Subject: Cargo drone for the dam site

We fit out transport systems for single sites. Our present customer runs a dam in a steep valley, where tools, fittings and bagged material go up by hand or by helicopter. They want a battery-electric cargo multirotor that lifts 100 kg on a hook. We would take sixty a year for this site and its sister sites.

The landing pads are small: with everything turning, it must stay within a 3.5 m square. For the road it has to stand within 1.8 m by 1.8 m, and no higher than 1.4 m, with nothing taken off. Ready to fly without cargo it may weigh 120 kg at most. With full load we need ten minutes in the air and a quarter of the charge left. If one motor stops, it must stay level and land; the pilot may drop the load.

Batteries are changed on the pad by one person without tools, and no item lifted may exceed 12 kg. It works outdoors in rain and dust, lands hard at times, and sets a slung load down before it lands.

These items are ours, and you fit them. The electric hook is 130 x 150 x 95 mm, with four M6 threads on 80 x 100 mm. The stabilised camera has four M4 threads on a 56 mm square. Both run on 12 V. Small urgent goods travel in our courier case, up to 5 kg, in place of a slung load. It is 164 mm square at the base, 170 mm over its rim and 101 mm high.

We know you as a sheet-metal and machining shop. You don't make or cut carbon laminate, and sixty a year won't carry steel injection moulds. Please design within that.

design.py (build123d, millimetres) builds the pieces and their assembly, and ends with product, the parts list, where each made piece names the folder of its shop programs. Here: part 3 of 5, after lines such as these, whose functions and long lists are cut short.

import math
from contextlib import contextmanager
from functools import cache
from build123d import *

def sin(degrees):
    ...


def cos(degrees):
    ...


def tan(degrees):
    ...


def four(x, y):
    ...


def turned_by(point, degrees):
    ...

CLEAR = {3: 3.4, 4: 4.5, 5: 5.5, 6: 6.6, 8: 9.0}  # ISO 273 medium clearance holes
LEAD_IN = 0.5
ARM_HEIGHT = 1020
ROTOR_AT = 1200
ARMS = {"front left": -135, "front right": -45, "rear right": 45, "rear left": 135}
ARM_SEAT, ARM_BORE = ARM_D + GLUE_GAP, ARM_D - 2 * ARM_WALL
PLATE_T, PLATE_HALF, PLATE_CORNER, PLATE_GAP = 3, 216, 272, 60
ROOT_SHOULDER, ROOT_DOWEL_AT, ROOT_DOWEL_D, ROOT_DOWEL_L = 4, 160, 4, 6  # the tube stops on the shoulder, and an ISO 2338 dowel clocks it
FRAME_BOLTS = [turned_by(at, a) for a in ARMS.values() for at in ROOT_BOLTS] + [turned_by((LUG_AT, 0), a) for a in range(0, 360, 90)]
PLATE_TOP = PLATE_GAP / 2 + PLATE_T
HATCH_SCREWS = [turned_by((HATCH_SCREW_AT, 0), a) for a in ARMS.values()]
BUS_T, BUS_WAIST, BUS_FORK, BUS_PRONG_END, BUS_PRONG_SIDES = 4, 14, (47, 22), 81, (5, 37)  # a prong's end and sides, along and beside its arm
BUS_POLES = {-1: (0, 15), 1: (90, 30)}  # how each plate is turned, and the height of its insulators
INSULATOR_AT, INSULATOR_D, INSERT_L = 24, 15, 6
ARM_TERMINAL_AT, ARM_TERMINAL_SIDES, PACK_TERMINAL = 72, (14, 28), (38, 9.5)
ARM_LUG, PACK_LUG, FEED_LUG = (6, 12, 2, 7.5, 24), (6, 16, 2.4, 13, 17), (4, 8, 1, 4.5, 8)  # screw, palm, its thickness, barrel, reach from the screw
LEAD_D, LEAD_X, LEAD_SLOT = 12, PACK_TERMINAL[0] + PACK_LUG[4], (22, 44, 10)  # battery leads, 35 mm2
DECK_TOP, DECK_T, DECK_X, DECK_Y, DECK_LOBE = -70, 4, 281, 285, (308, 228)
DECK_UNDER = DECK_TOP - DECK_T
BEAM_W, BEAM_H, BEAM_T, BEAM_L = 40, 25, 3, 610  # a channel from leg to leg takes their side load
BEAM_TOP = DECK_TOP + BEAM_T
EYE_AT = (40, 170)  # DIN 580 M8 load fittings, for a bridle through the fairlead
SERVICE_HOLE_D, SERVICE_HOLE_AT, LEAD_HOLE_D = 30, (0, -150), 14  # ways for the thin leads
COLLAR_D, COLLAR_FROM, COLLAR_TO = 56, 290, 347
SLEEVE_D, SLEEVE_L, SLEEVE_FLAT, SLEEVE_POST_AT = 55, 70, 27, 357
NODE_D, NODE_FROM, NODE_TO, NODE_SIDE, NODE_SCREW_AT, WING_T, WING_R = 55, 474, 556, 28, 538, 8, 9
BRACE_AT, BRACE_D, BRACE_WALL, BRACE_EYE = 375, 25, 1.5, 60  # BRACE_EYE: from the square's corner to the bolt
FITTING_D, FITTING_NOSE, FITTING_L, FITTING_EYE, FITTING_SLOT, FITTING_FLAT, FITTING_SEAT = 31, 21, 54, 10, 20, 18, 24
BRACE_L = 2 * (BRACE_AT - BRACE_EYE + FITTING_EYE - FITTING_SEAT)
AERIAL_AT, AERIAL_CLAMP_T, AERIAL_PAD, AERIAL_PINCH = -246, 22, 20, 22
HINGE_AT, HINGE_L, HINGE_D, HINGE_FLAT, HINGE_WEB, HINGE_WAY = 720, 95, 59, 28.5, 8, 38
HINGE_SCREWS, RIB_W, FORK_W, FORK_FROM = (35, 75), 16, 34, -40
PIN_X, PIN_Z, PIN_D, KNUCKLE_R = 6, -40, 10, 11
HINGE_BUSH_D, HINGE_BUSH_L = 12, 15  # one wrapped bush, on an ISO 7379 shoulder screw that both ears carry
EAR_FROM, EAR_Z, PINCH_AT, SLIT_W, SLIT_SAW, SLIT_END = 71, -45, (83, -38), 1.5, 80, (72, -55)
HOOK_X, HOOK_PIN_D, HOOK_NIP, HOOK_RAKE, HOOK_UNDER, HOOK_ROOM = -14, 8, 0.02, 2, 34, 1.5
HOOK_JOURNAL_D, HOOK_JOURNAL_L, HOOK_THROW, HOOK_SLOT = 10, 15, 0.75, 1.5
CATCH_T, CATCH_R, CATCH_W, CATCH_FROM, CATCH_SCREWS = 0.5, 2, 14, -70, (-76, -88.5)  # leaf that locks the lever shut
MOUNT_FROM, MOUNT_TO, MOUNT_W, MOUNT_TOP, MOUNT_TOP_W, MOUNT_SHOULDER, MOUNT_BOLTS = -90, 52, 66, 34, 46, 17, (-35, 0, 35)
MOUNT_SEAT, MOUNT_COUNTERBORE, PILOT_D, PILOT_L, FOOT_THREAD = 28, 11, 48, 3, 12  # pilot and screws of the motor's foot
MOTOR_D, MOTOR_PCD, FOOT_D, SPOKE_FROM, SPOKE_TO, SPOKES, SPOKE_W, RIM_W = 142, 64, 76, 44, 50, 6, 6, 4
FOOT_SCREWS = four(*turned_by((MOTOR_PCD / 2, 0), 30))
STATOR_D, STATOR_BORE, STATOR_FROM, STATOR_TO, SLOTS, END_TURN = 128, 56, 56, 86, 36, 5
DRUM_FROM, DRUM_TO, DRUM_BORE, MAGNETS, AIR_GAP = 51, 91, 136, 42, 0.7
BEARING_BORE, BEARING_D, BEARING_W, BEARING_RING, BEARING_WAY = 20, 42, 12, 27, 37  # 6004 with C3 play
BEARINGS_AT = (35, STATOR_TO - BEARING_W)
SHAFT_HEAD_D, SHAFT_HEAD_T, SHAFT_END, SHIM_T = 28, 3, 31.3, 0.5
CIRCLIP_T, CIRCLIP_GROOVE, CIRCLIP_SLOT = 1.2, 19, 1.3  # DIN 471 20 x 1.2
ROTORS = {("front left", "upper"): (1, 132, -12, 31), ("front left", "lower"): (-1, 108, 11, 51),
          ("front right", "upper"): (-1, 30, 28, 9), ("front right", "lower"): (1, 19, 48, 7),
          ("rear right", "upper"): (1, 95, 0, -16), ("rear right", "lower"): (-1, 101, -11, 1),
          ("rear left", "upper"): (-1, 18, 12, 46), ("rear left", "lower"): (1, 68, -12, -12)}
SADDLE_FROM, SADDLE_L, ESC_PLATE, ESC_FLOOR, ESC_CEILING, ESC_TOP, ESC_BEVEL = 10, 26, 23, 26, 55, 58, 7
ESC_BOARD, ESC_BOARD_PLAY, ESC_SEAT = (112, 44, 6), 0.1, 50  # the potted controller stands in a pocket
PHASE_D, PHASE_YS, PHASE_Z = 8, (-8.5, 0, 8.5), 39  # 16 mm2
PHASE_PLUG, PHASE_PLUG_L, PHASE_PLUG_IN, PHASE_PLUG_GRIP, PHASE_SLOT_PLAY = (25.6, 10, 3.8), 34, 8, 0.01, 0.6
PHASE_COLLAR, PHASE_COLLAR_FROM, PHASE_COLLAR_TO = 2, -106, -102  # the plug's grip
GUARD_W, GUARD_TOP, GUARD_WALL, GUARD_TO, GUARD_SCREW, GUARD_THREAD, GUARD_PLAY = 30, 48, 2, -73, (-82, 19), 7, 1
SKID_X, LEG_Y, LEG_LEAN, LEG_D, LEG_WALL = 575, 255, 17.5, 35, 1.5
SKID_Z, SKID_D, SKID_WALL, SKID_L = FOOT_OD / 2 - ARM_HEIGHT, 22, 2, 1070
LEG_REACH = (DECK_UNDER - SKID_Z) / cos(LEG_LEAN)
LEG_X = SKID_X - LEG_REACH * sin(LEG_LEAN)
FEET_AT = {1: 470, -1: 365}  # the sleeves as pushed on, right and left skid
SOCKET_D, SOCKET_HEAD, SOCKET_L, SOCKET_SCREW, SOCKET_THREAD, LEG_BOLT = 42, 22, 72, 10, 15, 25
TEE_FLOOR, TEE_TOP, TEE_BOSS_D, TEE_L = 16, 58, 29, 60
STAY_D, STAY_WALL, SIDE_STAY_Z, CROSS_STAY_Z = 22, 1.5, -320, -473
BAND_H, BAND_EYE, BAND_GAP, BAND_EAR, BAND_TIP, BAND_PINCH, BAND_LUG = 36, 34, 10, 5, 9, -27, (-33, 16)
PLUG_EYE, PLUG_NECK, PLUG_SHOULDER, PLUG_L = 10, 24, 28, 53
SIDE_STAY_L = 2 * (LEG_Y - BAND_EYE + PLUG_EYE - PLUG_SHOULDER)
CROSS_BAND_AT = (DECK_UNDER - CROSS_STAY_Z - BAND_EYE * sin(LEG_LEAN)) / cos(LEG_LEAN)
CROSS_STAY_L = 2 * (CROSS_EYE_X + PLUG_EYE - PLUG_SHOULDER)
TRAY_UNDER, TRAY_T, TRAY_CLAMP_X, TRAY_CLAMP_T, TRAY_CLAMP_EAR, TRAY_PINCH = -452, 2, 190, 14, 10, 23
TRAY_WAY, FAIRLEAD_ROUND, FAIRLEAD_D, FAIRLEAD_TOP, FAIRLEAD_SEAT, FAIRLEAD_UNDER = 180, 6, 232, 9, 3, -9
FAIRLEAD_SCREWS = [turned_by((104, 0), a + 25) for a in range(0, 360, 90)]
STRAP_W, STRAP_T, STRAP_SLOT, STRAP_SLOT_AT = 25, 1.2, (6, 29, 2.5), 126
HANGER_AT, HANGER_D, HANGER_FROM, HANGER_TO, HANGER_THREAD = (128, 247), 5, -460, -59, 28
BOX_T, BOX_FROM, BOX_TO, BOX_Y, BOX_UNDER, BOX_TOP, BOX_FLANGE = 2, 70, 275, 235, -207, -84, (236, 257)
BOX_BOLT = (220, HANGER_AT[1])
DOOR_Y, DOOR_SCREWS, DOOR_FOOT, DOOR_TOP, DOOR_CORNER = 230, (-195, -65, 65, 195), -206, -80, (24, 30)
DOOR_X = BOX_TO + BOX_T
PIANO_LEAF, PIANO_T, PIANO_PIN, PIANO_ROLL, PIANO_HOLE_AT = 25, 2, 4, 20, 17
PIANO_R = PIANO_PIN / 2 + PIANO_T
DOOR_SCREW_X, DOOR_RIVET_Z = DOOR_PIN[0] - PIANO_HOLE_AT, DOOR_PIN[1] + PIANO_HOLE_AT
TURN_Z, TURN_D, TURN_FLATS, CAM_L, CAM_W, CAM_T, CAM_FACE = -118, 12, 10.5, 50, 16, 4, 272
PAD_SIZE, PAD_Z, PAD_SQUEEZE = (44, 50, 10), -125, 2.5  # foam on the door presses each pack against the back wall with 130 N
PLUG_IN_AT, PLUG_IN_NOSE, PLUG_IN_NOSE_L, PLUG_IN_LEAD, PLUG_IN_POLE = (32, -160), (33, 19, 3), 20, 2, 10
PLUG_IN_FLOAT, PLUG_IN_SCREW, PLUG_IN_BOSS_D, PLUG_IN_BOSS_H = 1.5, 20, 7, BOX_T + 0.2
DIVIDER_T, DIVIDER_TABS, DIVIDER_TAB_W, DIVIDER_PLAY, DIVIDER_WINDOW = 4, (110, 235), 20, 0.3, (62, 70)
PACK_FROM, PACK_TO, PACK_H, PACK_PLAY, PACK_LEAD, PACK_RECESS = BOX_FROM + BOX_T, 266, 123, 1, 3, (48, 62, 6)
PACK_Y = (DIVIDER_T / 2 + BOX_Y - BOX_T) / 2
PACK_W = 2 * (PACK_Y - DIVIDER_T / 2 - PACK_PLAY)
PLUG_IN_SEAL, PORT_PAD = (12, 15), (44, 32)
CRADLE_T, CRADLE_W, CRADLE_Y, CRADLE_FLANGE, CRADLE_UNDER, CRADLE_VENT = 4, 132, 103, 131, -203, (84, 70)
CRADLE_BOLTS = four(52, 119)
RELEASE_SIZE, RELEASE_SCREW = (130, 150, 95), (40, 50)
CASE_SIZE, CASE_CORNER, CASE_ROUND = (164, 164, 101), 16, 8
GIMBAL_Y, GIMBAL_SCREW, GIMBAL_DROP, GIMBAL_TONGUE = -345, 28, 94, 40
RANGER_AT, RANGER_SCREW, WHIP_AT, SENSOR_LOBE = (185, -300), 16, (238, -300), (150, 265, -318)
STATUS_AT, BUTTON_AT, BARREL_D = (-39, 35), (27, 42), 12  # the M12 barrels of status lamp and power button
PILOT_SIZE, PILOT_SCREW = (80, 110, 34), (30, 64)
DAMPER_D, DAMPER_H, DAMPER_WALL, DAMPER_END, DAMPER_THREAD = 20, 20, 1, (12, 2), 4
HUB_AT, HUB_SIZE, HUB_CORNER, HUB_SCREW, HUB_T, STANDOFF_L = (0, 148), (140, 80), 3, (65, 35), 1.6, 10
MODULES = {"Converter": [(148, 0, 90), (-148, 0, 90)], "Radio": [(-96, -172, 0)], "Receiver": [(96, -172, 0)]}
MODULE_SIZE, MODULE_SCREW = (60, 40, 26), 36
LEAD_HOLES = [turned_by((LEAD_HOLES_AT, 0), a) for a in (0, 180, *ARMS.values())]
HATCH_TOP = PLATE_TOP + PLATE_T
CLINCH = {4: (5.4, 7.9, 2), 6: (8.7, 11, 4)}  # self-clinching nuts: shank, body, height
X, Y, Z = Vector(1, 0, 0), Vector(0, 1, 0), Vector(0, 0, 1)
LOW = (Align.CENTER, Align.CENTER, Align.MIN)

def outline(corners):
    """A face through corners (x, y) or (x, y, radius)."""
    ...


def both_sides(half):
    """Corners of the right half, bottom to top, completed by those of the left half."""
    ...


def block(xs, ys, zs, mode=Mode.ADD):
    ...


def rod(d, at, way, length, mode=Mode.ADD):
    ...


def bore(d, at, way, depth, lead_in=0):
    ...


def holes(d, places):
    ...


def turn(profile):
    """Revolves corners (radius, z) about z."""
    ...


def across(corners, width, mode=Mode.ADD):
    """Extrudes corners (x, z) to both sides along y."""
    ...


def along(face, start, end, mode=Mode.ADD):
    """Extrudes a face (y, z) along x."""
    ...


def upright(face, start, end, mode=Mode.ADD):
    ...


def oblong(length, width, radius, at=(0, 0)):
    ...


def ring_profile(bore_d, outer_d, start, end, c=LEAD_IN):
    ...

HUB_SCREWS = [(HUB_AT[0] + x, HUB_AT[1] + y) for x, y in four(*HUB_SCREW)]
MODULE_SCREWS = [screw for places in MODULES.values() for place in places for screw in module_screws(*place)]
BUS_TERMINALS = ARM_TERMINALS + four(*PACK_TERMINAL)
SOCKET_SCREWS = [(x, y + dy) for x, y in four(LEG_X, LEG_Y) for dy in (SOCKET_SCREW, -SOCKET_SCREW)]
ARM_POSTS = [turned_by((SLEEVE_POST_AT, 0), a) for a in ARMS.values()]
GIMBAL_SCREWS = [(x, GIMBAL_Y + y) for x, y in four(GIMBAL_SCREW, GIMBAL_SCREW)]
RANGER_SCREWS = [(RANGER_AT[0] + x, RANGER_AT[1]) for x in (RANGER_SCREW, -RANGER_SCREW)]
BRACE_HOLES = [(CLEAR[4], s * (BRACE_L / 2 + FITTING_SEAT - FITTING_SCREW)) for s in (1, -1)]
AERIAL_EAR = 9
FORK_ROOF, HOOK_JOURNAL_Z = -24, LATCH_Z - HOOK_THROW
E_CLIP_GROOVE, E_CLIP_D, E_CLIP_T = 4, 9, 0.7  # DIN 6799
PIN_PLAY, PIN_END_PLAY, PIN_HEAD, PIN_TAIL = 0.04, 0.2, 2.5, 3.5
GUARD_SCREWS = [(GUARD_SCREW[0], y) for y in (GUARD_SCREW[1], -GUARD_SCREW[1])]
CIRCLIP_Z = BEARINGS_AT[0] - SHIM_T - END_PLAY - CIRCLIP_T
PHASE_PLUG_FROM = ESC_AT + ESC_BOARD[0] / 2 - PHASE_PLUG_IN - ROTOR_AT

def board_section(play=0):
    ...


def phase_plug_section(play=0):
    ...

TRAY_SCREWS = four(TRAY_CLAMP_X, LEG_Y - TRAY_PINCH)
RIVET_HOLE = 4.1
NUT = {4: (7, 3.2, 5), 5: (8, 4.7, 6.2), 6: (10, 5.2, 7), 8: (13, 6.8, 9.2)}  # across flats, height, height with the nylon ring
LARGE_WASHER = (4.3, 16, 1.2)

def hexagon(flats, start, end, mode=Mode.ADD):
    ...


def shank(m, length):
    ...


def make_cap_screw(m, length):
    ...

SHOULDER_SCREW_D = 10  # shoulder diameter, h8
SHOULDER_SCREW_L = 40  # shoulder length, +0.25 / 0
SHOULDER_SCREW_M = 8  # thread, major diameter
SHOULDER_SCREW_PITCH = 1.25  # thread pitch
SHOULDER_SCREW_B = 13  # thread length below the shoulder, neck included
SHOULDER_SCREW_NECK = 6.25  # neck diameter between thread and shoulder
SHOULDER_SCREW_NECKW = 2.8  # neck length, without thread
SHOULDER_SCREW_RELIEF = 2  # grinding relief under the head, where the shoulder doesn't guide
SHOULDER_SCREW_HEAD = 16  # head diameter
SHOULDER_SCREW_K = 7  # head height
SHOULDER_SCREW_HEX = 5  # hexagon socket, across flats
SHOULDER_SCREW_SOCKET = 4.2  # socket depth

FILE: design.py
def make_shoulder_screw_screw():
    down = (Align.CENTER, Align.CENTER, Align.MAX)
    with BuildPart() as screw:
        with Locations((0, 0, SHOULDER_SCREW_L + SHOULDER_SCREW_K)):
            Cylinder(SHOULDER_SCREW_HEAD / 2, SHOULDER_SCREW_K, align=down)
        chamfer(screw.edges().group_by(Axis.Z)[-1], 0.04 * SHOULDER_SCREW_HEAD)
        with BuildSketch(Plane.XY.offset(SHOULDER_SCREW_L + SHOULDER_SCREW_K)):
            RegularPolygon(SHOULDER_SCREW_HEX / 2, 6, major_radius=False)
        extrude(amount=-SHOULDER_SCREW_SOCKET, mode=Mode.SUBTRACT)
        with Locations((0, 0, SHOULDER_SCREW_L)):
            Cylinder(0.47 * SHOULDER_SCREW_D, SHOULDER_SCREW_RELIEF, align=down)
        with Locations((0, 0, SHOULDER_SCREW_L - SHOULDER_SCREW_RELIEF)):
            Cylinder(SHOULDER_SCREW_D / 2, SHOULDER_SCREW_L - SHOULDER_SCREW_RELIEF, align=down)  # the ground shoulder
        chamfer(screw.edges().group_by(Axis.Z)[0], 0.03 * SHOULDER_SCREW_D)
        Cylinder(SHOULDER_SCREW_NECK / 2, SHOULDER_SCREW_NECKW, align=down)
        with Locations((0, 0, -SHOULDER_SCREW_NECKW)):
            Cylinder(SHOULDER_SCREW_M / 2, SHOULDER_SCREW_B - SHOULDER_SCREW_NECKW, align=down)  # the thread, at its major diameter
        chamfer(screw.edges().group_by(Axis.Z)[0], 0.6 * SHOULDER_SCREW_PITCH)
    return screw.part


@cache
def make_disc_spring(bore_d, outer_d, t, high):
    """With its outer edge on z = 0."""
    with BuildPart() as disc:
        turn([(outer_d / 2, 0), (outer_d / 2, t), (bore_d / 2, high), (bore_d / 2, high - t)])
    return disc.part


@cache
def make_set_screw(m, length):
    with BuildPart() as screw:
        turn(shank(m, length) + [(0, 0)])
        hexagon(m / 2, -0.45 * m, 0, Mode.SUBTRACT)
    return screw.part


@cache
def make_grommet(length, width, radius, t):
    """Lines a hole of these sizes in a plate that lies between z = 0 and t."""
    def grown(by):
        return oblong(length + 2 * by, width + 2 * by, radius + by)

    with BuildPart() as grommet:
        upright(grown(0), 0, t)
        for z in (-1.5, t):
            upright(grown(0.8), z, z + 1.5)
        upright(grown(-2.5), -2, t + 2, Mode.SUBTRACT)
    return grommet.part


SERVICE_HOLE, LEAD_HOLE = ((d, d, d / 2) for d in (SERVICE_HOLE_D, LEAD_HOLE_D))


@cache
def make_insulator(length):
    with BuildPart() as insulator:
        Cylinder(INSULATOR_D / 2, length, align=LOW)
        bore(4, (0, 0, 0), Z, INSERT_L)
        bore(4, (0, 0, length), -Z, INSERT_L)
    return insulator.part


@cache
def make_lug(m, palm, t, barrel, reach, rise=0):
    """A crimped cable lug with its palm on z = 0; the barrel runs along x, or is bent up or down by rise."""
    with BuildPart() as lug:
        end = reach if rise else reach - 1.5 * barrel + 1
        upright(outline([(-palm / 2, -palm / 2, palm / 2), (end, -palm / 2, 1), (end, palm / 2, 1), (-palm / 2, palm / 2, palm / 2)]), 0, t)
        if rise:
            rod(barrel, (reach, 0, min(0, rise)), Z, abs(rise) + t * (rise < 0))
        else:
            rod(barrel, (end - 3, 0, barrel / 2), X, reach - end + 3)
        bore(m + 0.4, (0, 0, 0), Z, t)
    return lug.part


TERMINAL_WASHERS = 2.5


@cache
def make_terminal_screw():
    with BuildPart() as screw:
        add(make_cap_screw(6, 12 + TERMINAL_WASHERS).moved(Pos(0, 0, TERMINAL_WASHERS)))
        Cylinder(6, TERMINAL_WASHERS, align=LOW)
    return screw.part


@cache
def make_nut(m, nylon=True):
    flats, high, top = NUT[m]
    with BuildPart() as nut:
        hexagon(flats, 0, high)
        if nylon:
            turn([(0, high), (0.47 * flats, high), (0.4 * flats, top), (0, top)])
        bore(m, (0, 0, 0), Z, top)
    return nut.part


@cache
def make_ring(bore_d, outer_d, high):
    with BuildPart() as ring:
        Cylinder(outer_d / 2, high, align=LOW)
        Hole(bore_d / 2)
    return ring.part


@cache
def make_dowel(d, length):
    with BuildPart() as dowel:
        Cylinder(d / 2, length, align=LOW)
        chamfer(dowel.edges().filter_by(GeomType.CIRCLE), LEAD_IN)
    return dowel.part


@cache
def make_e_clip():
    with BuildPart() as clip:
        add(make_ring(E_CLIP_GROOVE, E_CLIP_D, E_CLIP_T))
        upright(outline([(0, 0), (E_CLIP_D, -0.7 * E_CLIP_D), (E_CLIP_D, 0.7 * E_CLIP_D)]), 0, E_CLIP_T, Mode.SUBTRACT)
    return clip.part


@cache
def make_circlip():
    inner, lug, back, gap = CIRCLIP_GROOVE / 2, 4, 2.6, 3.6
    with BuildPart() as ring:
        with BuildSketch():
            with Locations((0, 0.2 * back)):
                Circle(inner + 0.8 * back)
            Rectangle(gap + 2 * lug, inner + lug, align=(Align.CENTER, Align.MAX))
            Circle(inner + lug, mode=Mode.INTERSECT)
            Circle(inner, mode=Mode.SUBTRACT)
            Rectangle(gap, 2 * inner, align=(Align.CENTER, Align.MAX), mode=Mode.SUBTRACT)
            holes(2, [(x, -10.9) for x in (3.8, -3.8)])
        extrude(amount=CIRCLIP_T)
    return ring.part


@cache
def make_bearing_outer():
    shield, lip, r = BEARING_RING / 2 + 0.02, BEARING_WAY / 2 - 0.5, BEARING_D / 2
    with BuildPart() as ring:
        turn([(shield, 0.3), (lip, 0.3), (lip, 0), (r, 0), (r, BEARING_W), (lip, BEARING_W), (lip, BEARING_W - 0.3), (shield, BEARING_W - 0.3)])
    return ring.part


@cache
def make_hinge_bush():
    with BuildPart() as bush:
        turn(ring_profile(PIN_D, HINGE_BUSH_D, 0, HINGE_BUSH_L, 0.2))
    return bush.part


@cache
def make_clinch_nut(m):
    shank_d, body, high = CLINCH[m]
    with BuildPart() as nut:
        turn([(m / 2, -0.9), (shank_d / 2, -0.9), (shank_d / 2, 0), (body / 2, 0), (body / 2, high), (m / 2, high)])
    return nut.part


def piano_leaf(first):
    """About the pin, along y: the leaf lies toward -x with its back on top, and is notched for every second knuckle."""
    with BuildPart(mode=Mode.PRIVATE) as leaf:
        block((-PIANO_LEAF, 0), (-DOOR_Y, DOOR_Y), (PIANO_R - PIANO_T, PIANO_R))
        rod(2 * PIANO_R, (0, -DOOR_Y, 0), Y, 2 * DOOR_Y)
        for y in range(first * PIANO_ROLL - DOOR_Y, DOOR_Y, 2 * PIANO_ROLL):
            block((-PIANO_R - 0.5, PIANO_R), (y - 0.1, y + PIANO_ROLL + 0.1), (-PIANO_R, PIANO_R), Mode.SUBTRACT)
    return leaf.part


@cache
def make_fixed_leaf():
    with BuildPart() as leaf:
        add(piano_leaf(1))
        rod(PIANO_PIN, (0, -DOOR_Y, 0), Y, 2 * DOOR_Y)
        for y in DOOR_SCREWS:
            bore(CLEAR[4], (-PIANO_HOLE_AT, y, 0), Z, PIANO_R)
    return leaf.part


@cache
def make_moving_leaf():
    with BuildPart() as leaf:
        add(piano_leaf(0))
        bore(PIANO_PIN + 0.1, (0, -DOOR_Y, 0), Y, 2 * DOOR_Y)
        for y in DOOR_SCREWS:
            bore(RIVET_HOLE, (-PIANO_HOLE_AT, y, 0), Z, PIANO_R)
    return leaf.part


TURN_GRIP, TURN_SPINDLE = 2 * BOX_T, 7
CAM_DEPTH = DOOR_X + TURN_GRIP - CAM_FACE


@cache
def make_latch_barrel():
    """On the hasp at z = 0, like the other parts of the latch."""
    with BuildPart() as barrel:
        rod(TURN_D, (0, 0, 0), -Z, CAM_DEPTH - 0.2)
        for s in (1, -1):
            block((s * TURN_FLATS / 2, s * TURN_D), (-TURN_D, TURN_D), (-CAM_DEPTH, 0), Mode.SUBTRACT)
        turn([(0, 0), (9, 0), (9, 1), (8, 2), (0, 2)])
        bore(TURN_SPINDLE + 0.1, (0, 0, 2), -Z, CAM_DEPTH + 2)
    return barrel.part


@cache
def make_latch_wing():
    with BuildPart() as wing:
        rod(TURN_SPINDLE, (0, 0, -CAM_DEPTH), Z, CAM_DEPTH + 2.1)
        rod(13, (0, 0, 2.1), Z, 3)
        along(outline(both_sides([(12, 4, 1), (12, 15, 5)])), -2, 2)
        block((-2.5, 2.5), (-2.5, 2.5), (-CAM_DEPTH - CAM_T, -CAM_DEPTH))
    return wing.part


@cache
def make_latch_cam():
    r = CAM_W / 2
    with BuildPart() as cam:
        upright(oblong(CAM_W, CAM_L + r, r, (0, (CAM_L - r) / 2)), -CAM_DEPTH - CAM_T, -CAM_DEPTH)
        block((-2.5, 2.5), (-2.5, 2.5), (-CAM_DEPTH - CAM_T, -CAM_DEPTH), Mode.SUBTRACT)
    return cam.part


@cache
def make_door_pad():
    with BuildPart() as pad:
        upright(oblong(*PAD_SIZE[:2], 4), -PAD_SIZE[2], 0)
    return pad.part


@cache
def make_port_pad():
    """On the back wall at z = 0, as squeezed by the floor of the pack's recess."""
    with BuildPart() as pad:
        upright(oblong(*PORT_PAD, 4), 0, PACK_RECESS[2])
    return pad.part


@cache
def make_rivet():
    grip = 2 * BOX_T
    with BuildPart() as rivet:
        head = [(2, 0), (3.5, 0), (3.1, 1), (2.2, 1.85), (1.1, 2.3), (0, 2.4)]
        turn(head + [(r, -grip - z) for r, z in reversed(head)])
    return rivet.part


@cache
def make_eye_bolt():
    with BuildPart() as bolt:
        turn(shank(8, 13) + [(10, 0), (10, 2.7), (2.2, 6), (0, 6)])
        with Locations(Location((0, 0, 18), (90, 0, 0))):
            Torus(14, 4)
    return bolt.part


@cache
def make_standoff():
    with BuildPart() as standoff:
        hexagon(5.5, 0, STANDOFF_L)
        bore(3, (0, 0, 0), Z, STANDOFF_L)
    return standoff.part


# ---------------------------------------------------------------- bought units

TOOTH_ROOT, TOOTH_W, TOOTH_SHOE = STATOR_D / 2 - 17, 4.6, 2


@cache
def make_stator_stack():
    r = STATOR_D / 2
    with BuildPart() as stack:
        with BuildSketch(Plane.XY.offset(STATOR_FROM)):
            Circle(r)
            Circle(STATOR_BORE / 2, mode=Mode.SUBTRACT)
            with PolarLocations(0, SLOTS):
                add(slot_face(r + 1), mode=Mode.SUBTRACT)
            with PolarLocations((STATOR_BORE / 2 + TOOTH_ROOT) / 2 - 1, 12):
                Circle(5, mode=Mode.SUBTRACT)
        extrude(amount=STATOR_TO - STATOR_FROM)
    return stack.part


def slot_face(mouth=None):
    shoe = STATOR_D / 2 - TOOTH_SHOE
    side = [(x, x * tan(180 / SLOTS) - TOOTH_W / 2) for x in (TOOTH_ROOT, shoe)] + ([(shoe, 1), (mouth, 1)] if mouth else [])
    return outline(side + [(x, -y) for x, y in reversed(side)])


@cache
def make_stator_windings():
    inner, outer = TOOTH_ROOT - 1, STATOR_D / 2 - TOOTH_SHOE + 0.5
    with BuildPart() as windings:
        with BuildSketch(Plane.XY.offset(STATOR_FROM)):
            with PolarLocations(0, SLOTS):
                add(slot_face())
        extrude(amount=STATOR_TO - STATOR_FROM)
        for face, crest in ((STATOR_FROM, STATOR_FROM - END_TURN), (STATOR_TO, STATOR_TO + END_TURN)):
            turn([(inner, face), (outer, face), (outer, crest, 3), (inner, crest, 3)])
    return windings.part


@cache
def make_magnet_ring():
    with BuildPart() as ring:
        with BuildSketch(Plane.XY.offset(STATOR_FROM)):
            Circle(DRUM_BORE / 2)
            Circle(STATOR_D / 2 + AIR_GAP, mode=Mode.SUBTRACT)
            with PolarLocations(DRUM_BORE / 2, MAGNETS):
                Rectangle(10, 1.6, mode=Mode.SUBTRACT)
        extrude(amount=STATOR_TO - STATOR_FROM)
        turn([(DRUM_BORE / 2, DRUM_FROM), (MOTOR_D / 2, DRUM_FROM), (MOTOR_D / 2, DRUM_TO), (DRUM_BORE / 2, DRUM_TO)])
    return ring.part


ESC_POTTING, ESC_TERMINAL_Z, ESC_POWER_X, ESC_SIGNAL_X, ESC_LAMP_X, CORE_OFF = 43, 40, -16, -35, -7, 5.3

@cache
def make_controller_board():
    """Potted on its heat spreader, with a hump over the capacitors, the boots of its supply leads and three sealed sockets: no metal is bare."""
    end, low = ESC_BOARD[0] / 2, PHASE_Z - 7
    with BuildPart() as board:
        upright(board_section(), ESC_POTTING, ESC_CEILING)
        upright(oblong(38, ESC_BOARD[1], 3, (17, 0)), low, ESC_POTTING)
        for y in (CORE_OFF, -CORE_OFF):
            rod(9, (ESC_POWER_X, y, ESC_TERMINAL_Z), Z, ESC_POTTING - ESC_TERMINAL_Z)
        for x, half in ((ESC_SIGNAL_X, 4), (ESC_LAMP_X, 2.5)):
            block((x - half, x + half), (-5, 5), (ESC_TERMINAL_Z, ESC_POTTING))
        block((end - 14, end), (-15, 15), (low, ESC_POTTING))
        along(phase_plug_section(-PHASE_PLUG_GRIP), end - PHASE_PLUG_IN, end, Mode.SUBTRACT)
    return board.part


@cache
def make_phase_plug():
    with BuildPart() as plug:
        along(phase_plug_section(), PHASE_PLUG_FROM, PHASE_PLUG_FROM + PHASE_PLUG_L)
        chamfer(plug.edges().group_by(Axis.X)[0], 1)
        along(phase_plug_section(PHASE_COLLAR), PHASE_COLLAR_FROM, PHASE_COLLAR_TO)
    return plug.part


@cache
def make_lamp_module():
    with BuildPart() as module:
        Cylinder(15, 1.6, align=LOW)
        with PolarLocations(8, 3):
            Cylinder(3.5, 5, align=LOW)
    return module.part


@cache
def make_satellite_antenna():
    with BuildPart() as antenna:
        turn(shank(6, 6) + [(10, 0), (10, 8), (12, 12), (12, 64, 4), (0, 64)])
    return antenna.part


@cache
def make_whip_antenna():
    with BuildPart() as antenna:
        turn(shank(6, 6) + [(6.5, 0), (6.5, 28), (5, 34), (4, 165, 3), (0, 165)])
    return antenna.part


@cache
def make_link_antenna():
    with BuildPart() as antenna:
        turn(shank(6, 13) + [(9, 0), (9, 46), (14, 50), (14, 62), (8, 66), (7, 136, 3), (0, 136)])
        rod(6, (0, 0, 130), (-sin(28), 0, cos(28)), 54)
    return antenna.part


def lead_well():
    """Room for the grommet above the socket of a unit that hangs under a plate."""
    bore(LEAD_HOLE_D + 3, (0, 0, 0), -Z, WELL_DEPTH)


WELL_DEPTH = 3


@cache
def make_rangefinder():
    """Both its lenses look straight down, past the edge of the tray."""
    with BuildPart() as finder:
        upright(oblong(46, 24, 5), -46, 0)
        rod(20, (-24, 0, -52), X, 54)
        for x in (-10, 10):
            rod(16, (x, 0, -52), -Z, 13)
            bore(12, (x, 0, -65), Z, 2)
        for x in (RANGER_SCREW, -RANGER_SCREW):
            bore(4, (x, 0, 0), -Z, 8)
        lead_well()
    return finder.part


@cache
def make_gimbal_base():
    side = 2 * GIMBAL_SCREW + 18
    with BuildPart() as base:
        for x, y in four(GIMBAL_SCREW, GIMBAL_SCREW):
            rod(14, (x, y, 0), -Z, 14)
            bore(4, (x, y, 0), -Z, 8)
        upright(oblong(side, side, 7), -17, -14)
        rod(46, (0, 0, 0), -Z, 32)
        lead_well()
    return base.part


@cache
def make_gimbal_yaw_arm():
    with BuildPart() as arm:
        rod(46, (0, 0, -32.2), -Z, 12)
        along(outline([(0, -34), (60, -34, 26), (60, -GIMBAL_DROP), (50, -GIMBAL_DROP), (50, -44, 16), (0, -44)]), -14, 14)
        rod(42, (0, 46, -GIMBAL_DROP), Y, 14)
    return arm.part


@cache
def make_gimbal_roll_arm():
    with BuildPart() as arm:
        rod(42, (0, 45.8, -GIMBAL_DROP), -Y, 6)
        upright(outline(both_sides([(44, 45, 16), (44, 0), (37, 0), (37, 39.8, 9)])), -GIMBAL_DROP - 11, -GIMBAL_DROP + 11)
        for s in (1, -1):
            rod(38, (s * 36.2, 0, -GIMBAL_DROP), s * X, 7.8)
    return arm.part


@cache
def make_gimbal_camera():
    with BuildPart() as camera:
        rod(68, (-36, 0, -GIMBAL_DROP), X, 72)
        fillet(camera.edges().filter_by(GeomType.CIRCLE), 16)
        rod(46, (0, 0, -GIMBAL_DROP), -Y, 50)
        bore(36, (0, -50, -GIMBAL_DROP), Y, 3, 2)
    return camera.part


HOOK_EYE = RELEASE_SIZE[2] + 12


@cache
def make_cargo_release():
    with BuildPart() as release:
        upright(oblong(*RELEASE_SIZE[:2], 30), -RELEASE_SIZE[2], 0)
        chamfer(release.edges().group_by(Axis.Z)[0], 18)
        with Locations(Location((0, 0, -HOOK_EYE), (90, 0, 0))):
            Torus(15, 5)
        for x, y in four(*RELEASE_SCREW):
            bore(6, (x, y, 0), -Z, 14)
        lead_well()
    return release.part


@cache
def make_cargo_case():
    length, width, high = CASE_SIZE
    with BuildPart() as case:
        upright(oblong(length, width, CASE_CORNER), 0, high)
        fillet(case.edges().group_by(Axis.Z)[-1], CASE_ROUND)
        upright(oblong(length + 6, width + 6, CASE_CORNER + 2), high - 28, high - 20)
    return case.part


STRAP_FOOT = Vector(STRAP_SLOT_AT - STRAP_SLOT[0] / 2 + 0.5, 0)


def strap_slope():
    """Of the tangent from a slot to the case's shoulder."""
    span = STRAP_FOOT - Vector(CASE_SIZE[0] / 2 - CASE_ROUND, FAIRLEAD_SEAT + CASE_SIZE[2] - CASE_ROUND)
    return X.get_angle(span) + math.degrees(math.asin(CASE_ROUND / span.length))


@cache
def make_cargo_strap():
    """Over the case, through both slots and under the fairlead; the tray's top is at z = 0."""
    top, slot = FAIRLEAD_SEAT + CASE_SIZE[2], STRAP_FOOT.X
    inside = outline(both_sides([(TRAY_WAY / 2 + FAIRLEAD_ROUND, FAIRLEAD_UNDER, 1), (slot, -TRAY_T - 0.5, 1), (slot, 0, 1),
                                 (slot - top / tan(strap_slope()), top, CASE_ROUND)]))
    with BuildPart() as strap:
        extrude(Plane.XZ * Face(inside.outer_wire().offset_2d(STRAP_T), [inside.outer_wire()]), STRAP_W / 2, both=True)
    return strap.part


@cache
def make_buckle():
    """On the strap at z = 0."""
    with BuildPart() as buckle:
        across([(-20, 0), (20, 0), (20, 10, 3), (-4, 10, 6), (-20, 4, 1)], STRAP_W)
        for s in (1, -1):
            block((-20, 20), (s * STRAP_W / 2, s * (STRAP_W / 2 + 3)), (-2, 8))
    return buckle.part


def nose_section(play=0, at=(0, 0)):
    width, high, radius = PLUG_IN_NOSE
    return oblong(width + 2 * play, high + 2 * play, radius + play, at)


@cache
def make_battery_pack():
    """5.2 litres. It slides into its bay on runners, stops on the back wall, and has an undercut grip toward the door.
    It fits either bay: its two shrouded ports are alike, with plus toward its +y."""
    floor, y, z, mouth = BOX_UNDER + BOX_T, PACK_W / 2, PLUG_IN_AT[1], PACK_FROM + PACK_RECESS[2]
    with BuildPart() as pack:
        along(oblong(PACK_W, PACK_H - 4, 6, (0, floor + 4 + (PACK_H - 4) / 2)), PACK_FROM, PACK_TO)
        chamfer(pack.edges().group_by(Axis.X)[0], PACK_LEAD)
        top = DECK_UNDER - PACK_PLAY
        runner = outline([(PACK_FROM + 4, floor + PACK_LEAD), (PACK_FROM + 10, floor), (PACK_TO - 2, floor), (PACK_TO - 2, top), (PACK_FROM + 10, top),
                          (PACK_FROM + 4, top - PACK_LEAD)])
        for s in (1, -1):
            extrude(Plane.XZ.offset(s * (y - 11)) * runner, 5, both=True)
        across([(PACK_TO, -192), (PACK_TO, -162), (PACK_TO - 8, -162, 2), (PACK_TO - 8, -140, 6), (PACK_TO - 30, -140, 6), (PACK_TO - 30, -192, 6)], 100,
               Mode.SUBTRACT)
        for at in ((s * (PACK_Y - PLUG_IN_AT[0]), z) for s in (1, -1)):
            along(oblong(*PACK_RECESS[:2], 4, at), PACK_FROM, mouth, Mode.SUBTRACT)
            along(nose_section(0.1, at), mouth, PACK_FROM + PLUG_IN_NOSE_L + 2, Mode.SUBTRACT)
            loft([Plane.YZ.offset(mouth + x) * nose_section(0.1 + PLUG_IN_LEAD - x, at) for x in (0, PLUG_IN_LEAD)], ruled=True, mode=Mode.SUBTRACT)
        along(oblong(PAD_SIZE[0] + 4, PAD_SIZE[1] + 20, 4, (0, PAD_Z)), PACK_TO, DOOR_X - PAD_SIZE[2] + PAD_SQUEEZE)
    return pack.part


PLUG_IN_BODY, PLUG_IN_DEPTH, PLUG_IN_THREAD = (44, 2 * PLUG_IN_SCREW + 10), 22, 10


@cache
def make_battery_socket():
    """Behind the back wall at z = 0; its nose reaches into the pack, and its plus pole lies toward +x."""
    with BuildPart() as socket:
        upright(oblong(*PLUG_IN_BODY, 5), -PLUG_IN_DEPTH, 0)
        upright(nose_section(), 0, BOX_T + PLUG_IN_NOSE_L)
        chamfer(socket.edges().group_by(Axis.Z)[-1], PLUG_IN_LEAD)
        upright(nose_section(0.1), *PLUG_IN_SEAL)  # the ring seal, as squeezed by the port
        for y in (PLUG_IN_SCREW, -PLUG_IN_SCREW):
            rod(PLUG_IN_BOSS_D, (0, y, 0), Z, PLUG_IN_BOSS_H)
            bore(4, (0, y, PLUG_IN_BOSS_H), -Z, PLUG_IN_THREAD)
    return socket.part


@cache
def make_flight_controller():
    length, width, high = PILOT_SIZE
    with BuildPart() as pilot:
        upright(oblong(length, 2 * PILOT_SCREW[1] + 14, 6), 0, 3)
        upright(oblong(length, width, 6), 3, high - 5)
        for x in range(-30, 31, 10):
            block((x - 1.5, x + 1.5), (10 - width / 2, width / 2 - 10), (high - 5, high))
        for x, y in four(*PILOT_SCREW):
            bore(CLEAR[4], (x, y, 0), Z, 3)
    return pilot.part


@cache
def make_damper():
    """A vented ball between two end plates, one with a stud and one with a tapped boss."""
    end_d, end_t = DAMPER_END
    with BuildPart() as damper:
        with Locations((0, 0, DAMPER_H / 2)):
            Sphere(DAMPER_D / 2)
            Sphere(DAMPER_D / 2 - DAMPER_WALL, mode=Mode.SUBTRACT)
        turn(shank(4, 10) + [(end_d / 2, 0), (end_d / 2, end_t), (0, end_t)])
        rod(end_d, (0, 0, DAMPER_H), -Z, end_t)
        rod(6, (0, 0, DAMPER_H), -Z, DAMPER_THREAD + 1)
        bore(4, (0, 0, DAMPER_H), -Z, DAMPER_THREAD)
        bore(1.5, (0, 0, DAMPER_H / 2), Y, DAMPER_D)
    return damper.part


@cache
def make_module():
    """The flanged case of the converters, the radio and the satellite receiver."""
    with BuildPart() as module:
        upright(oblong(2 * MODULE_SCREW + 10, 20, 4), 0, 2)
        upright(oblong(*MODULE_SIZE[:2], 4), 0, MODULE_SIZE[2])
        for x in (MODULE_SCREW, -MODULE_SCREW):
            bore(CLEAR[3], (x, 0, 0), Z, 2)
    return module.part


STATUS_BARREL = 24


@cache
def make_status_lamp():
    with BuildPart() as lamp:
        turn(shank(BARREL_D, STATUS_BARREL) + [(7, 0), (7, 2), (4, 2), (4, 3.5, 1.4), (0, 3.5)])
    return lamp.part


@cache
def make_barrel_nut(flats, start, end):
    with BuildPart() as nut:
        hexagon(flats, start, end)
        bore(BARREL_D + 0.08, (0, 0, start), Z, end - start)
    return nut.part


SWITCH_THREAD, SWITCH_DEPTH, SWITCH_TAB, SWITCH_PANEL, BUTTON_D, BUTTON_TRAVEL = 12, 18, 5, 2, 9, 1.5


@cache
def make_power_switch():
    r = BARREL_D / 2
    with BuildPart() as switch:
        turn([(0, -SWITCH_DEPTH), (r - 1, -SWITCH_DEPTH), (r - 1, -SWITCH_THREAD), (r, -SWITCH_THREAD), (r, 0), (r + 1, 0), (r + 1, 0.7),
              (r + 0.2, 1.5), (0, 1.5)])
        bore(BUTTON_D + 0.2, (0, 0, -1.1 - BUTTON_TRAVEL), Z, 5)
        for x in (2.5, -2.5):
            block((x - 0.25, x + 0.25), (-1.1, 1.1), (-SWITCH_DEPTH, -SWITCH_DEPTH - SWITCH_TAB))
    return switch.part


@cache
def make_power_button():
    with BuildPart() as button:
        rod(BUTTON_D, (0, 0, -1), Z, 2.8)
    return button.part


# ---------------------------------------------------------------- where each copy stands, in the order of assembly

PLACES, BODIES, JOINS, ORDER, JOINTS, STOPS, DRIVES, LIMBS, SPRINGS = {}, {"frame": []}, [], [], [], [], [], [], []
FRAME = Pos(0, 0, ARM_HEIGHT)
benches = [ORDER]


def xyz(vector):
    return [round(v, 4) for v in vector]


def spot(place, at=(0, 0, 0)):
    return xyz((place * Pos(*at)).position)


def heading(place, way):
    return xyz(((place * Pos(*way)).position - place.position).normalized())


def aim(at, way, x=None):
    """A place at a point, with z along way."""
    return Location(Plane(at, x_dir=x, z_dir=way))


def put(piece, place, way=Z, travel=40, body="frame", with_last=False, alone=False, **joins):
    """Adds a copy, which comes in from its own direction way, and names what it is joined to."""
    PLACES.setdefault(piece, []).append(place)
    copy, steps = f"{piece}-{len(PLACES[piece])}", benches[-1]
    BODIES.setdefault(body, []).append(copy)
    step = {"put": [copy], "from": heading(place, way), "travel": travel}
    last = steps[-1] if steps and "put" in steps[-1] and not alone else None
    if with_last or last and last["put"][0].rpartition("-")[0] == piece and last.get("from") == step["from"]:
        last["put"].append(copy)
    else:
        steps.append(step)
    JOINS.extend([copy, other, how] for how, others in joins.items() for other in ([others] if isinstance(others, str) else others))
    return copy


def way_in(way, travel, last_move=None):
    return {"path": [xyz(last_move), xyz(Vector(way) * travel)]} if last_move else {"from": xyz(way), "travel": travel}


@contextmanager
def aside(name, way, travel, last_move=None):
    """What is put inside this block is built as a group, and then comes in from way; last_move leads from its place to where that ends."""
    benches.append([])
    yield
    steps = benches.pop()
    ORDER.append({"group": name, "steps": steps})
    benches[-1].append({"put": ["@" + name], **way_in(way, travel, last_move)})


def screw(piece, place, body="frame"):
    """Every screw in a tapped metal hole is set with thread locker."""
    return put(piece, place, Z, int(piece.rpartition("x")[2]) + 2, body)


def bolt(piece, place, grip, body="frame", nut="Lock nut M5"):
    """A screw through a grip, with its lock nut."""
    screw(piece, place, body)
    put(nut, place * Pos(0, 0, -grip) * Rot(180, 0, 0), Z, 14, body)


def hinge(name, on, place, at, axis, limits=None, **more):
    JOINTS.append({"name": name, "type": "hinge", "on": on, "moves": name, "at": spot(place, at), "axis": heading(place, axis),
                   **({"range": limits} if limits else {}), **more})


def stop(joint, at, *between):
    STOPS.append({"joint": joint, "at": at, "between": list(between)})


def over(x, y, z):
    return FRAME * Pos(x, y, z)


def under(x, y, z):
    return FRAME * Pos(x, y, z) * Rot(180, 0, 0)


def fit_deck():
    """The deck with its posts, load eyes, antenna and sensors."""
    deck = put("Deck", over(0, 0, DECK_UNDER))
    put("Deck grommet", over(*SERVICE_HOLE_AT, DECK_UNDER), travel=10, snap=deck)
    put("Deck slot grommet", over(0, 0, DECK_UNDER), travel=10, snap=deck)
    for x, y in ((0, GIMBAL_Y), RANGER_AT):
        put("Deck lead grommet", over(x, y, DECK_UNDER), travel=10, snap=deck)
    for angle in (0, 180):
        put("Deck beam", FRAME * Rot(0, 0, angle) * Pos(0, LEG_Y, DECK_TOP))
    for x, y in FRAME_BOLTS:
        put("Deck post", over(x, y, DECK_TOP))
    for x, y in FRAME_BOLTS:
        screw("Button screw M5x12", under(x, y, DECK_UNDER))
    for x, y in ARM_POSTS:
        put("Arm post", over(x, y, BEAM_TOP))
    for x, y in ARM_POSTS:
        screw("Button screw M5x16", under(x, y, DECK_UNDER))
    for x, y in four(*EYE_AT):
        put("Eye bolt", under(x, y, DECK_UNDER))
    for x, y in four(*EYE_AT):
        put("Lock nut M8", over(x, y, DECK_TOP))
    put("Rangefinder", over(*RANGER_AT, DECK_UNDER), -Z)
    put("Link antenna", under(*WHIP_AT, DECK_UNDER))
    put("Lock nut M6", over(*WHIP_AT, DECK_TOP))
    mount = over(0, GIMBAL_Y, DECK_UNDER)
    last, parent = put("Gimbal base", mount, -Z), "frame"
    for piece, name, axis, limits in (("Gimbal yaw arm", "camera yaw", Z, [-150, 150]), ("Gimbal roll arm", "camera roll", Y, [-40, 40]),
                                      ("Gimbal camera", "camera pitch", X, [-25, 90])):
        copy = put(piece, mount, body=name, with_last=True)
        hinge(name, parent, mount, (0, 0, -32 if axis == Z else -GIMBAL_DROP), axis, limits)
        DRIVES.append({"joint": name, "by": [last, copy], "rated": 0.15, "peak": 0.3, "speed": 180})
        last, parent = copy, name
    for x, y in GIMBAL_SCREWS + RANGER_SCREWS:
        screw("Button screw M4x10", over(x, y, DECK_TOP))


def fit_boxes():
    boxes = {}
    for side in (0, 180):
        frame = FRAME * Rot(0, 0, side)
        with aside(f"battery box {side}", -Z, 60):
            boxes[side] = put("Battery box", frame)
            for y in DOOR_SCREWS:
                put("Clinch nut", frame * Pos(DOOR_SCREW_X, y, BOX_UNDER + BOX_T), travel=10, press=boxes[side])
            for s in (1, -1):
                socket = frame * aim((BOX_FROM, s * PLUG_IN_AT[0], PLUG_IN_AT[1]), X, Y)
                put("Battery socket", socket, -Z)
                for y in (PLUG_IN_SCREW, -PLUG_IN_SCREW):
                    put("Large washer M4", socket * Pos(0, y, PLUG_IN_BOSS_H), travel=24)
                    screw("Button screw M4x10", socket * Pos(0, y, PLUG_IN_BOSS_H + LARGE_WASHER[2]))
            for s in (1, -1):
                put("Port pad", frame * aim((PACK_FROM, s * (2 * PACK_Y - PLUG_IN_AT[0]), PLUG_IN_AT[1]), X, Y), travel=20, glue=boxes[side])
            put("Battery divider", frame * aim((0, DIVIDER_T / 2, 0), -Y, X), Y, 10)
    for x, y in four(*BOX_BOLT):
        bolt("Cap screw M5x16", over(x, y, BEAM_TOP), BEAM_T + DECK_T + BOX_T)
    return boxes


def fit_cradle():
    with aside("load cradle", -Z, 140):
        cradle = put("Load cradle", FRAME)
        put("Deck lead grommet", over(0, 0, CRADLE_UNDER), travel=10, snap=cradle)
        put("Cargo release", over(0, 0, CRADLE_UNDER), -Z)
        for x, y in four(*RELEASE_SCREW):
            screw("Cap screw M6x12", over(x, y, CRADLE_UNDER + CRADLE_T))
    for x, y in CRADLE_BOLTS:
        bolt("Cap screw M5x16", over(x, y, DECK_TOP), DECK_T + CRADLE_T)


def stay(name, piece, place, length, way, clamps=()):
    """A tube with a tongue at each end, which goes between the ears of two leg bands."""
    with aside(name, way, 70):
        body = put(piece, place)
        for x, s in clamps:
            put("Tray clamp", place * Pos(x, 0, 0) * Rot(0, 0, -90 * s), Y if x * s > 0 else -Y, length / 2, clamp=body)
        return [put("Stay end", place * aim((s * (length / 2 + PLUG_SHOULDER), 0, 0), -s * X, Y), -Z, glue=body) for s in (1, -1)]


def band_bolt(band):
    half = BAND_GAP / 2 + BAND_EAR
    bolt("Cap screw M5x30", band * aim((BAND_EYE, half, 0), Y), 2 * half)


def fit_gear():
    cross_bands = []
    for side, s in ((0, 1), (180, -1)):
        frame = FRAME * Rot(0, 0, side)
        legs = {sy: frame * Pos(LEG_X, sy * LEG_Y, DECK_UNDER) * Rot(0, -LEG_LEAN, 0) for sy in (1, -1)}
        with aside(f"gear {side}", -Z, 40):
            skid, side_bands = put("Skid", frame * Pos(SKID_X, 0, SKID_Z) * Rot(0, 0, 90)), []
            for sy, leg in legs.items():
                tee = put("Skid tee", leg * Pos(0, 0, -LEG_REACH), sy * Y, SKID_L / 2, glue=skid)
                put("Foot", frame * aim((SKID_X, sy * FEET_AT[s], SKID_Z), sy * Y), Z, 250, glue=skid)
                body = put("Leg", leg * Pos(0, 0, -SOCKET_HEAD) * Rot(0, 90, 0) * Rot(90, 0, 0), -X, 60, glue=tee)
                cross_bands.append(leg * Pos(0, 0, -CROSS_BAND_AT) * Rot(0, 0, 180))
                side_bands.append(leg * Pos(0, 0, (SIDE_STAY_Z - DECK_UNDER) / cos(LEG_LEAN)) * Rot(0, 0, -90 * sy))
                put("Bright leg band", cross_bands[-1], Z, 460, clamp=body)
                put("Leg band", side_bands[-1], Z, 300, clamp=body)
                for band in (cross_bands[-1], side_bands[-1]):
                    screw("Cap screw M5x16", band * aim((BAND_PINCH, BAND_LUG[1] / 2, 0), Y))
                put("Leg socket", leg, Z, 60, glue=body)
                for z, d in ((-SOCKET_HEAD - LEG_BOLT, SOCKET_D), (TEE_FLOOR + LEG_BOLT - LEG_REACH, SOCKET_D - 1)):
                    bolt("Button screw M5x50", leg * aim((d / 2, 0, z), X), d)
            middle = side_bands[0] * Pos(LEG_Y, 0, 0)
            stay(f"side stay {side}", "Side stay", middle, SIDE_STAY_L, heading(middle, Z))
            for band in side_bands:
                band_bolt(band)
    for x, y in SOCKET_SCREWS:
        screw("Cap screw M6x20", over(x, y, BEAM_TOP))
    return cross_bands


def fit_tray(cross_bands):
    for k, (x, y) in enumerate(four(*HANGER_AT)):
        with aside(f"hanger {k + 1}", -Z, 40):
            put("Hanger", over(x, y, HANGER_FROM))
            put("Nut M5", over(x, y, TRAY_UNDER + TRAY_T), -Z, 20)
            put("Nut M5", under(x, y, DECK_UNDER - BOX_T), -Z, 24)
        put("Lock nut M5", over(x, y, BEAM_TOP))
    with aside("tray", -Z, 60):
        tray = put("Tray", over(0, 0, TRAY_UNDER))
        fairlead = put("Fairlead", over(0, 0, TRAY_UNDER + TRAY_T))
        for x, y in FAIRLEAD_SCREWS:
            screw("Button screw M4x20", over(x, y, TRAY_UNDER + TRAY_T + FAIRLEAD_TOP))
        for x, y in FAIRLEAD_SCREWS:
            put("Lock nut M4", under(x, y, TRAY_UNDER), Z, 12)
    for x, y in four(*HANGER_AT):
        put("Lock nut M5", under(x, y, TRAY_UNDER))
    for s in (1, -1):
        stay(f"cross stay {s}", "Cross stay", over(0, s * LEG_Y, CROSS_STAY_Z), CROSS_STAY_L, -Z, [(TRAY_CLAMP_X, s), (-TRAY_CLAMP_X, s)])
    for band in cross_bands:
        band_bolt(band)
    for x, y in TRAY_SCREWS:
        screw("Button screw M5x30", over(x, y, TRAY_UNDER + TRAY_T))
    return tray, fairlead


def bus_top(pole):
    """The upper face of a bus plate, in the plate's own directions."""
    angle, length = BUS_POLES[pole]
    return Rot(0, 0, angle) * Pos(0, 0, length + BUS_T - PLATE_GAP / 2)


def arm_lug(azimuth, pole, k):
    """Points at the mouth of its arm."""
    s = 1 if (sin(2 * azimuth) > 0) == (pole > 0) else -1
    side = ARM_TERMINAL_SIDES[k]
    return Rot(0, 0, azimuth) * Pos(ARM_TERMINAL_AT, s * side, bus_top(pole).position.Z) * Rot(0, 0, -s * math.degrees(math.atan(side / 95)))


def pack_lug(pole, x, y):
    return bus_top(pole) * Pos(x, y, 0) * Rot(0, 0, 0 if x > 0 else 180)


def feed_lug(pole, s):
    """Of the feed toward s x."""
    return bus_top(pole) * Rot(0, 0, 90 - 90 * s) * Pos(INSULATOR_AT, 0, 0) * Rot(0, 0, -90)


def fit_lower_plate():
    with aside("lower plate", Z, 60):
        plate = put("Lower plate", over(0, 0, -PLATE_TOP))
        put("Plate grommet", over(*SERVICE_HOLE_AT, -PLATE_TOP), travel=10, snap=plate)
        for angle in range(0, 360, 90):
            put("Plate slot grommet", FRAME * Rot(0, 0, angle) * Pos(LEAD_X, 0, -PLATE_TOP), travel=10, snap=plate)
        for pole, piece in ((-1, "Insulator"), (1, "Tall insulator")):
            top, length = FRAME * bus_top(pole), BUS_POLES[pole][1]
            for x in (INSULATOR_AT, -INSULATOR_AT):
                put(piece, top * Pos(x, 0, -BUS_T - length))
            for x in (INSULATOR_AT, -INSULATOR_AT):
                screw("Button screw M4x8", top * Pos(x, 0, -BUS_T - length - PLATE_T) * Rot(180, 0, 0))
            with aside(f"bus plate {pole}", Z, 30):
                bus = put("Bus plate", top * Pos(0, 0, -BUS_T))
                for x, y in BUS_TERMINALS:
                    put("Clinch nut M6", top * Pos(x, y, -BUS_T) * Rot(180, 0, 0), travel=10, press=bus)
            for s in (1, -1):
                put("Feed lug", FRAME * feed_lug(pole, s))
            for s in (1, -1):
                screw("Button screw M4x10", FRAME * feed_lug(pole, s) * Pos(0, 0, FEED_LUG[2]))


def fit_leads():
    """With the arms on, each lead is screwed down through the open hatch, one lug to a screw; the hatch then brings the flight controller."""
    arm_lugs = [arm_lug(azimuth, pole, k) for azimuth in ARMS.values() for pole in BUS_POLES for k in (0, 1)]
    pack_lugs = [pack_lug(pole, x, y) for pole in BUS_POLES for x, y in four(*PACK_TERMINAL)]
    for lug in arm_lugs:
        copy = put("Arm lug", FRAME * lug)
        ORDER[-1] = {"put": [copy], **way_in(Z, 70, Vector(heading(lug, -X)) * 14)}
    for lug in pack_lugs:
        put("Pack lug", FRAME * lug)
    for lugs, t in ((arm_lugs, ARM_LUG[2]), (pack_lugs, PACK_LUG[2])):
        for lug in lugs:
            put("Terminal screw", FRAME * lug * Pos(0, 0, t), Z, 14)
    for s in (1, -1):
        put("Feed fuse", FRAME * feed_fuse(s), Y * s, 30)
    with aside("hatch", Z, 40):
        put("Hatch", over(0, 0, PLATE_TOP))
        for x, y in four(*PILOT_SCREW):
            put("Damper", over(x, y, HATCH_TOP))
        for x, y in four(*PILOT_SCREW):
            put("Lock nut M4", under(x, y, PLATE_TOP), Z, 9)
        put("Flight controller", over(0, 0, HATCH_TOP + DAMPER_H))
        for x, y in four(*PILOT_SCREW):
            screw("Button screw M4x6", over(x, y, HATCH_TOP + DAMPER_H + 3))
    for x, y in HATCH_SCREWS:
        screw("Button screw M4x10", over(x, y, HATCH_TOP))


FUSE_D, FUSE_L, FUSE_FROM, FEED_D, FEED_Z = 11, 44, 22, 3, 26


def feed_fuse(s):
    return aim((s * FUSE_FROM, s * INSULATOR_AT, FEED_Z), s * X)


def hinge_screws(joint, s, body):
    for x, side in ((x, side) for side in (1, -1) for x in HINGE_SCREWS):
        screw("Button screw M5x8", joint * aim((s * x, side * HINGE_FLAT, 0), side * Y), body)
    screw("Cap screw M5x16", joint * aim((s * PINCH_AT[0], RIB_W / 2, PINCH_AT[1]), Y), body)


def fit_inner_arm(name, arm):
    joint = arm * Pos(HINGE_AT, 0, 0)
    with aside(f"{name} inner arm", Z, 80):
        body = put("Inner tube", arm)
        put("Root collar", arm * aim((COLLAR_FROM, 0, 0), X), -Z, 230, glue=body)
        socket = put("Root socket", arm, -X, 150, glue=body)
        put("Root dowel", arm * aim((ROOT_DOWEL_AT, ARM_BORE / 2, 0), Y), Z, 12, press=socket)
        put("Leg sleeve", arm * aim((COLLAR_TO, 0, 0), X, -Z), Z, 380, glue=body)
        for s in (1, -1):
            screw("Set screw M5x5", arm * aim((COLLAR_TO + SLEEVE_L / 2, s * SLEEVE_D / 2, 0), s * Y))
        put("Node", arm, X, 250, glue=body)
        for s in (1, -1):
            screw("Button screw M5x8", arm * aim((NODE_SCREW_AT, s * NODE_SIDE, 0), s * Y))
        fork = put("Hinge fork", joint, X, 100, glue=body)
        hinge_screws(joint, -1, "frame")
        hook = put("Hook pin", joint * aim((HOOK_X, 0, HOOK_JOURNAL_Z), Y, Z), Z, 40)
        screw("Set screw M4x4", joint * Pos(HOOK_X, 0, HOOK_JOURNAL_Z + (HOOK_JOURNAL_D - PIN_PLAY) / 2 + 4))
        catch = put("Latch catch", joint)
        for x in CATCH_SCREWS:
            screw("Button screw M3x6", joint * Pos(x, 0, HINGE_FLAT + CATCH_T))
    return fork, hook, catch


def fit_upper_plate():
    with aside("upper plate", Z, 80):
        plate = put("Upper plate", over(0, 0, PLATE_GAP / 2))
        for x, y in HATCH_SCREWS:
            put("Clinch nut", under(x, y, PLATE_GAP / 2), travel=10, press=plate)
        put("Plate grommet", over(*SERVICE_HOLE_AT, PLATE_GAP / 2), travel=10, snap=plate)
        for x, y in LEAD_HOLES:
            put("Plate lead grommet", over(x, y, PLATE_GAP / 2), travel=10, snap=plate)
        for x, y in HUB_SCREWS:
            put("Standoff", over(x, y, PLATE_TOP))
        for x, y in HUB_SCREWS:
            screw("Button screw M3x8", under(x, y, PLATE_GAP / 2))
        put("Hub board", over(*HUB_AT, PLATE_TOP + STANDOFF_L))
        for x, y in HUB_SCREWS:
            screw("Button screw M3x6", over(x, y, PLATE_TOP + STANDOFF_L + HUB_T))
        for piece, places in MODULES.items():
            for x, y, angle in places:
                put(piece, over(x, y, PLATE_TOP) * Rot(0, 0, angle))
        for x, y in MODULE_SCREWS:
            screw("Button screw M3x6", over(x, y, PLATE_TOP + 2))
    for x, y in FRAME_BOLTS:
        screw("Cap screw M5x75", over(x, y, PLATE_TOP))


def fit_braces():
    for angle in range(0, 360, 90):
        side = FRAME * Rot(0, 0, angle) * Pos(BRACE_AT, 0, 0)
        with aside(f"brace {angle}", heading(side, X), 80):
            body = put("Brace", side * Rot(0, 0, 90) * Rot(90, 0, 0))
            if angle % 180 == 0:
                clamp = side * Pos(0, AERIAL_AT * cos(angle), 0) * Rot(0, 0, 180)
                put("Aerial clamp", clamp, Y * cos(angle), 90, clamp=body)
                screw("Cap screw M5x16", clamp * Pos(AERIAL_PINCH, 0, AERIAL_EAR))
                put("Satellite antenna", clamp * Pos(0, 0, AERIAL_PAD))
                put("Whip antenna", clamp * Rot(180, 0, 0) * Pos(0, 0, AERIAL_PAD))
            for s in (1, -1):
                put("Brace fitting", side * aim((0, s * (BRACE_L / 2 + FITTING_SEAT), 0), -s * Y, Z), -Z, glue=body)
            for _, y in BRACE_HOLES:
                bolt("Button screw M4x40", side * Pos(0, y, FITTING_D / 2), FITTING_D, nut="Lock nut M4")
        for s in (1, -1):
            bolt("Button screw M5x25", side * Pos(0, s * (BRACE_AT - BRACE_EYE), FITTING_FLAT / 2), FITTING_FLAT)


def rotor_frame(name, level):
    """Hand, side, and the upright frame of the bell."""
    hand, azimuth, *_ = ROTORS[name, level]
    return hand, 1 if level == "upper" else -1, over(*turned_by((ROTOR_AT, 0), ARMS[name]), 0) * Rot(0, 0, azimuth)


def flipped(place, s):
    return place * Rot(90 - 90 * s, 0, 0)

def fit_motor(name, level, arm, board):
    """The plug, which hangs on the motor's leads, is pushed home first; the motor is then set down on the tube."""
    hand, s, upright_bell = rotor_frame(name, level)
    motor, spin, rotor = flipped(arm * Pos(ROTOR_AT, 0, 0), s), flipped(upright_bell, s), f"{name} {level} rotor"
    put("Phase plug", motor, X, 30, f"{name} arm", press=board)
    with aside(f"{name} {level} motor", s * Z, 60):
        base, inner = put("Motor base", motor, body=f"{name} arm"), []
        for z, way in zip(BEARINGS_AT, (-Z, Z)):
            put("Bearing outer ring", motor * Pos(0, 0, z), way, 20, f"{name} arm", press=base)
            inner.append(put("Bearing inner ring", spin * Pos(0, 0, z), body=rotor, with_last=True))
            if way == -Z:
                put("Bearing spacer", spin * Pos(0, 0, z + BEARING_W), Z, 45, rotor)
        stack = put("Stator stack", motor, Z, 40, f"{name} arm", glue=base)
        put("Stator windings", motor, body=f"{name} arm", with_last=True)
        with aside(f"{name} {level} bell", s * Z, 70):
            bell = put("Motor bell", spin, body=rotor)
            ring = put("Magnet ring", spin, -Z, 20, rotor, glue=bell)
            shaft = put("Motor shaft", spin, Z, 85, rotor, press=bell)
        JOINS.extend([copy, shaft, "press"] for copy in inner)
        put("Shim ring", spin * Pos(0, 0, BEARINGS_AT[0] - SHIM_T), -Z, 10, rotor)
        put("Circlip", spin * Pos(0, 0, CIRCLIP_Z), -Z, 10, rotor, snap=shaft)
        put("Mount half", motor, -Z, 20, f"{name} arm")
        for x, y in FOOT_SCREWS:
            screw("Cap screw M6x16", motor * Pos(x, y, MOUNT_SEAT) * Rot(180, 0, 0), f"{name} arm")
    put("Lead guard", motor, Z, 70, f"{name} arm")
    for x, y in GUARD_SCREWS:
        screw("Button screw M3x8", motor * Pos(x, y, MOUNT_TOP + GUARD_WALL), f"{name} arm")
    hinge(rotor, f"{name} arm", upright_bell, (0, 0, s * (STATOR_FROM + STATOR_TO) / 2), hand * Z)
    DRIVES.append({"joint": rotor, "by": [stack, ring], "rated": 22, "peak": 42, "speed": 2300 * 6})
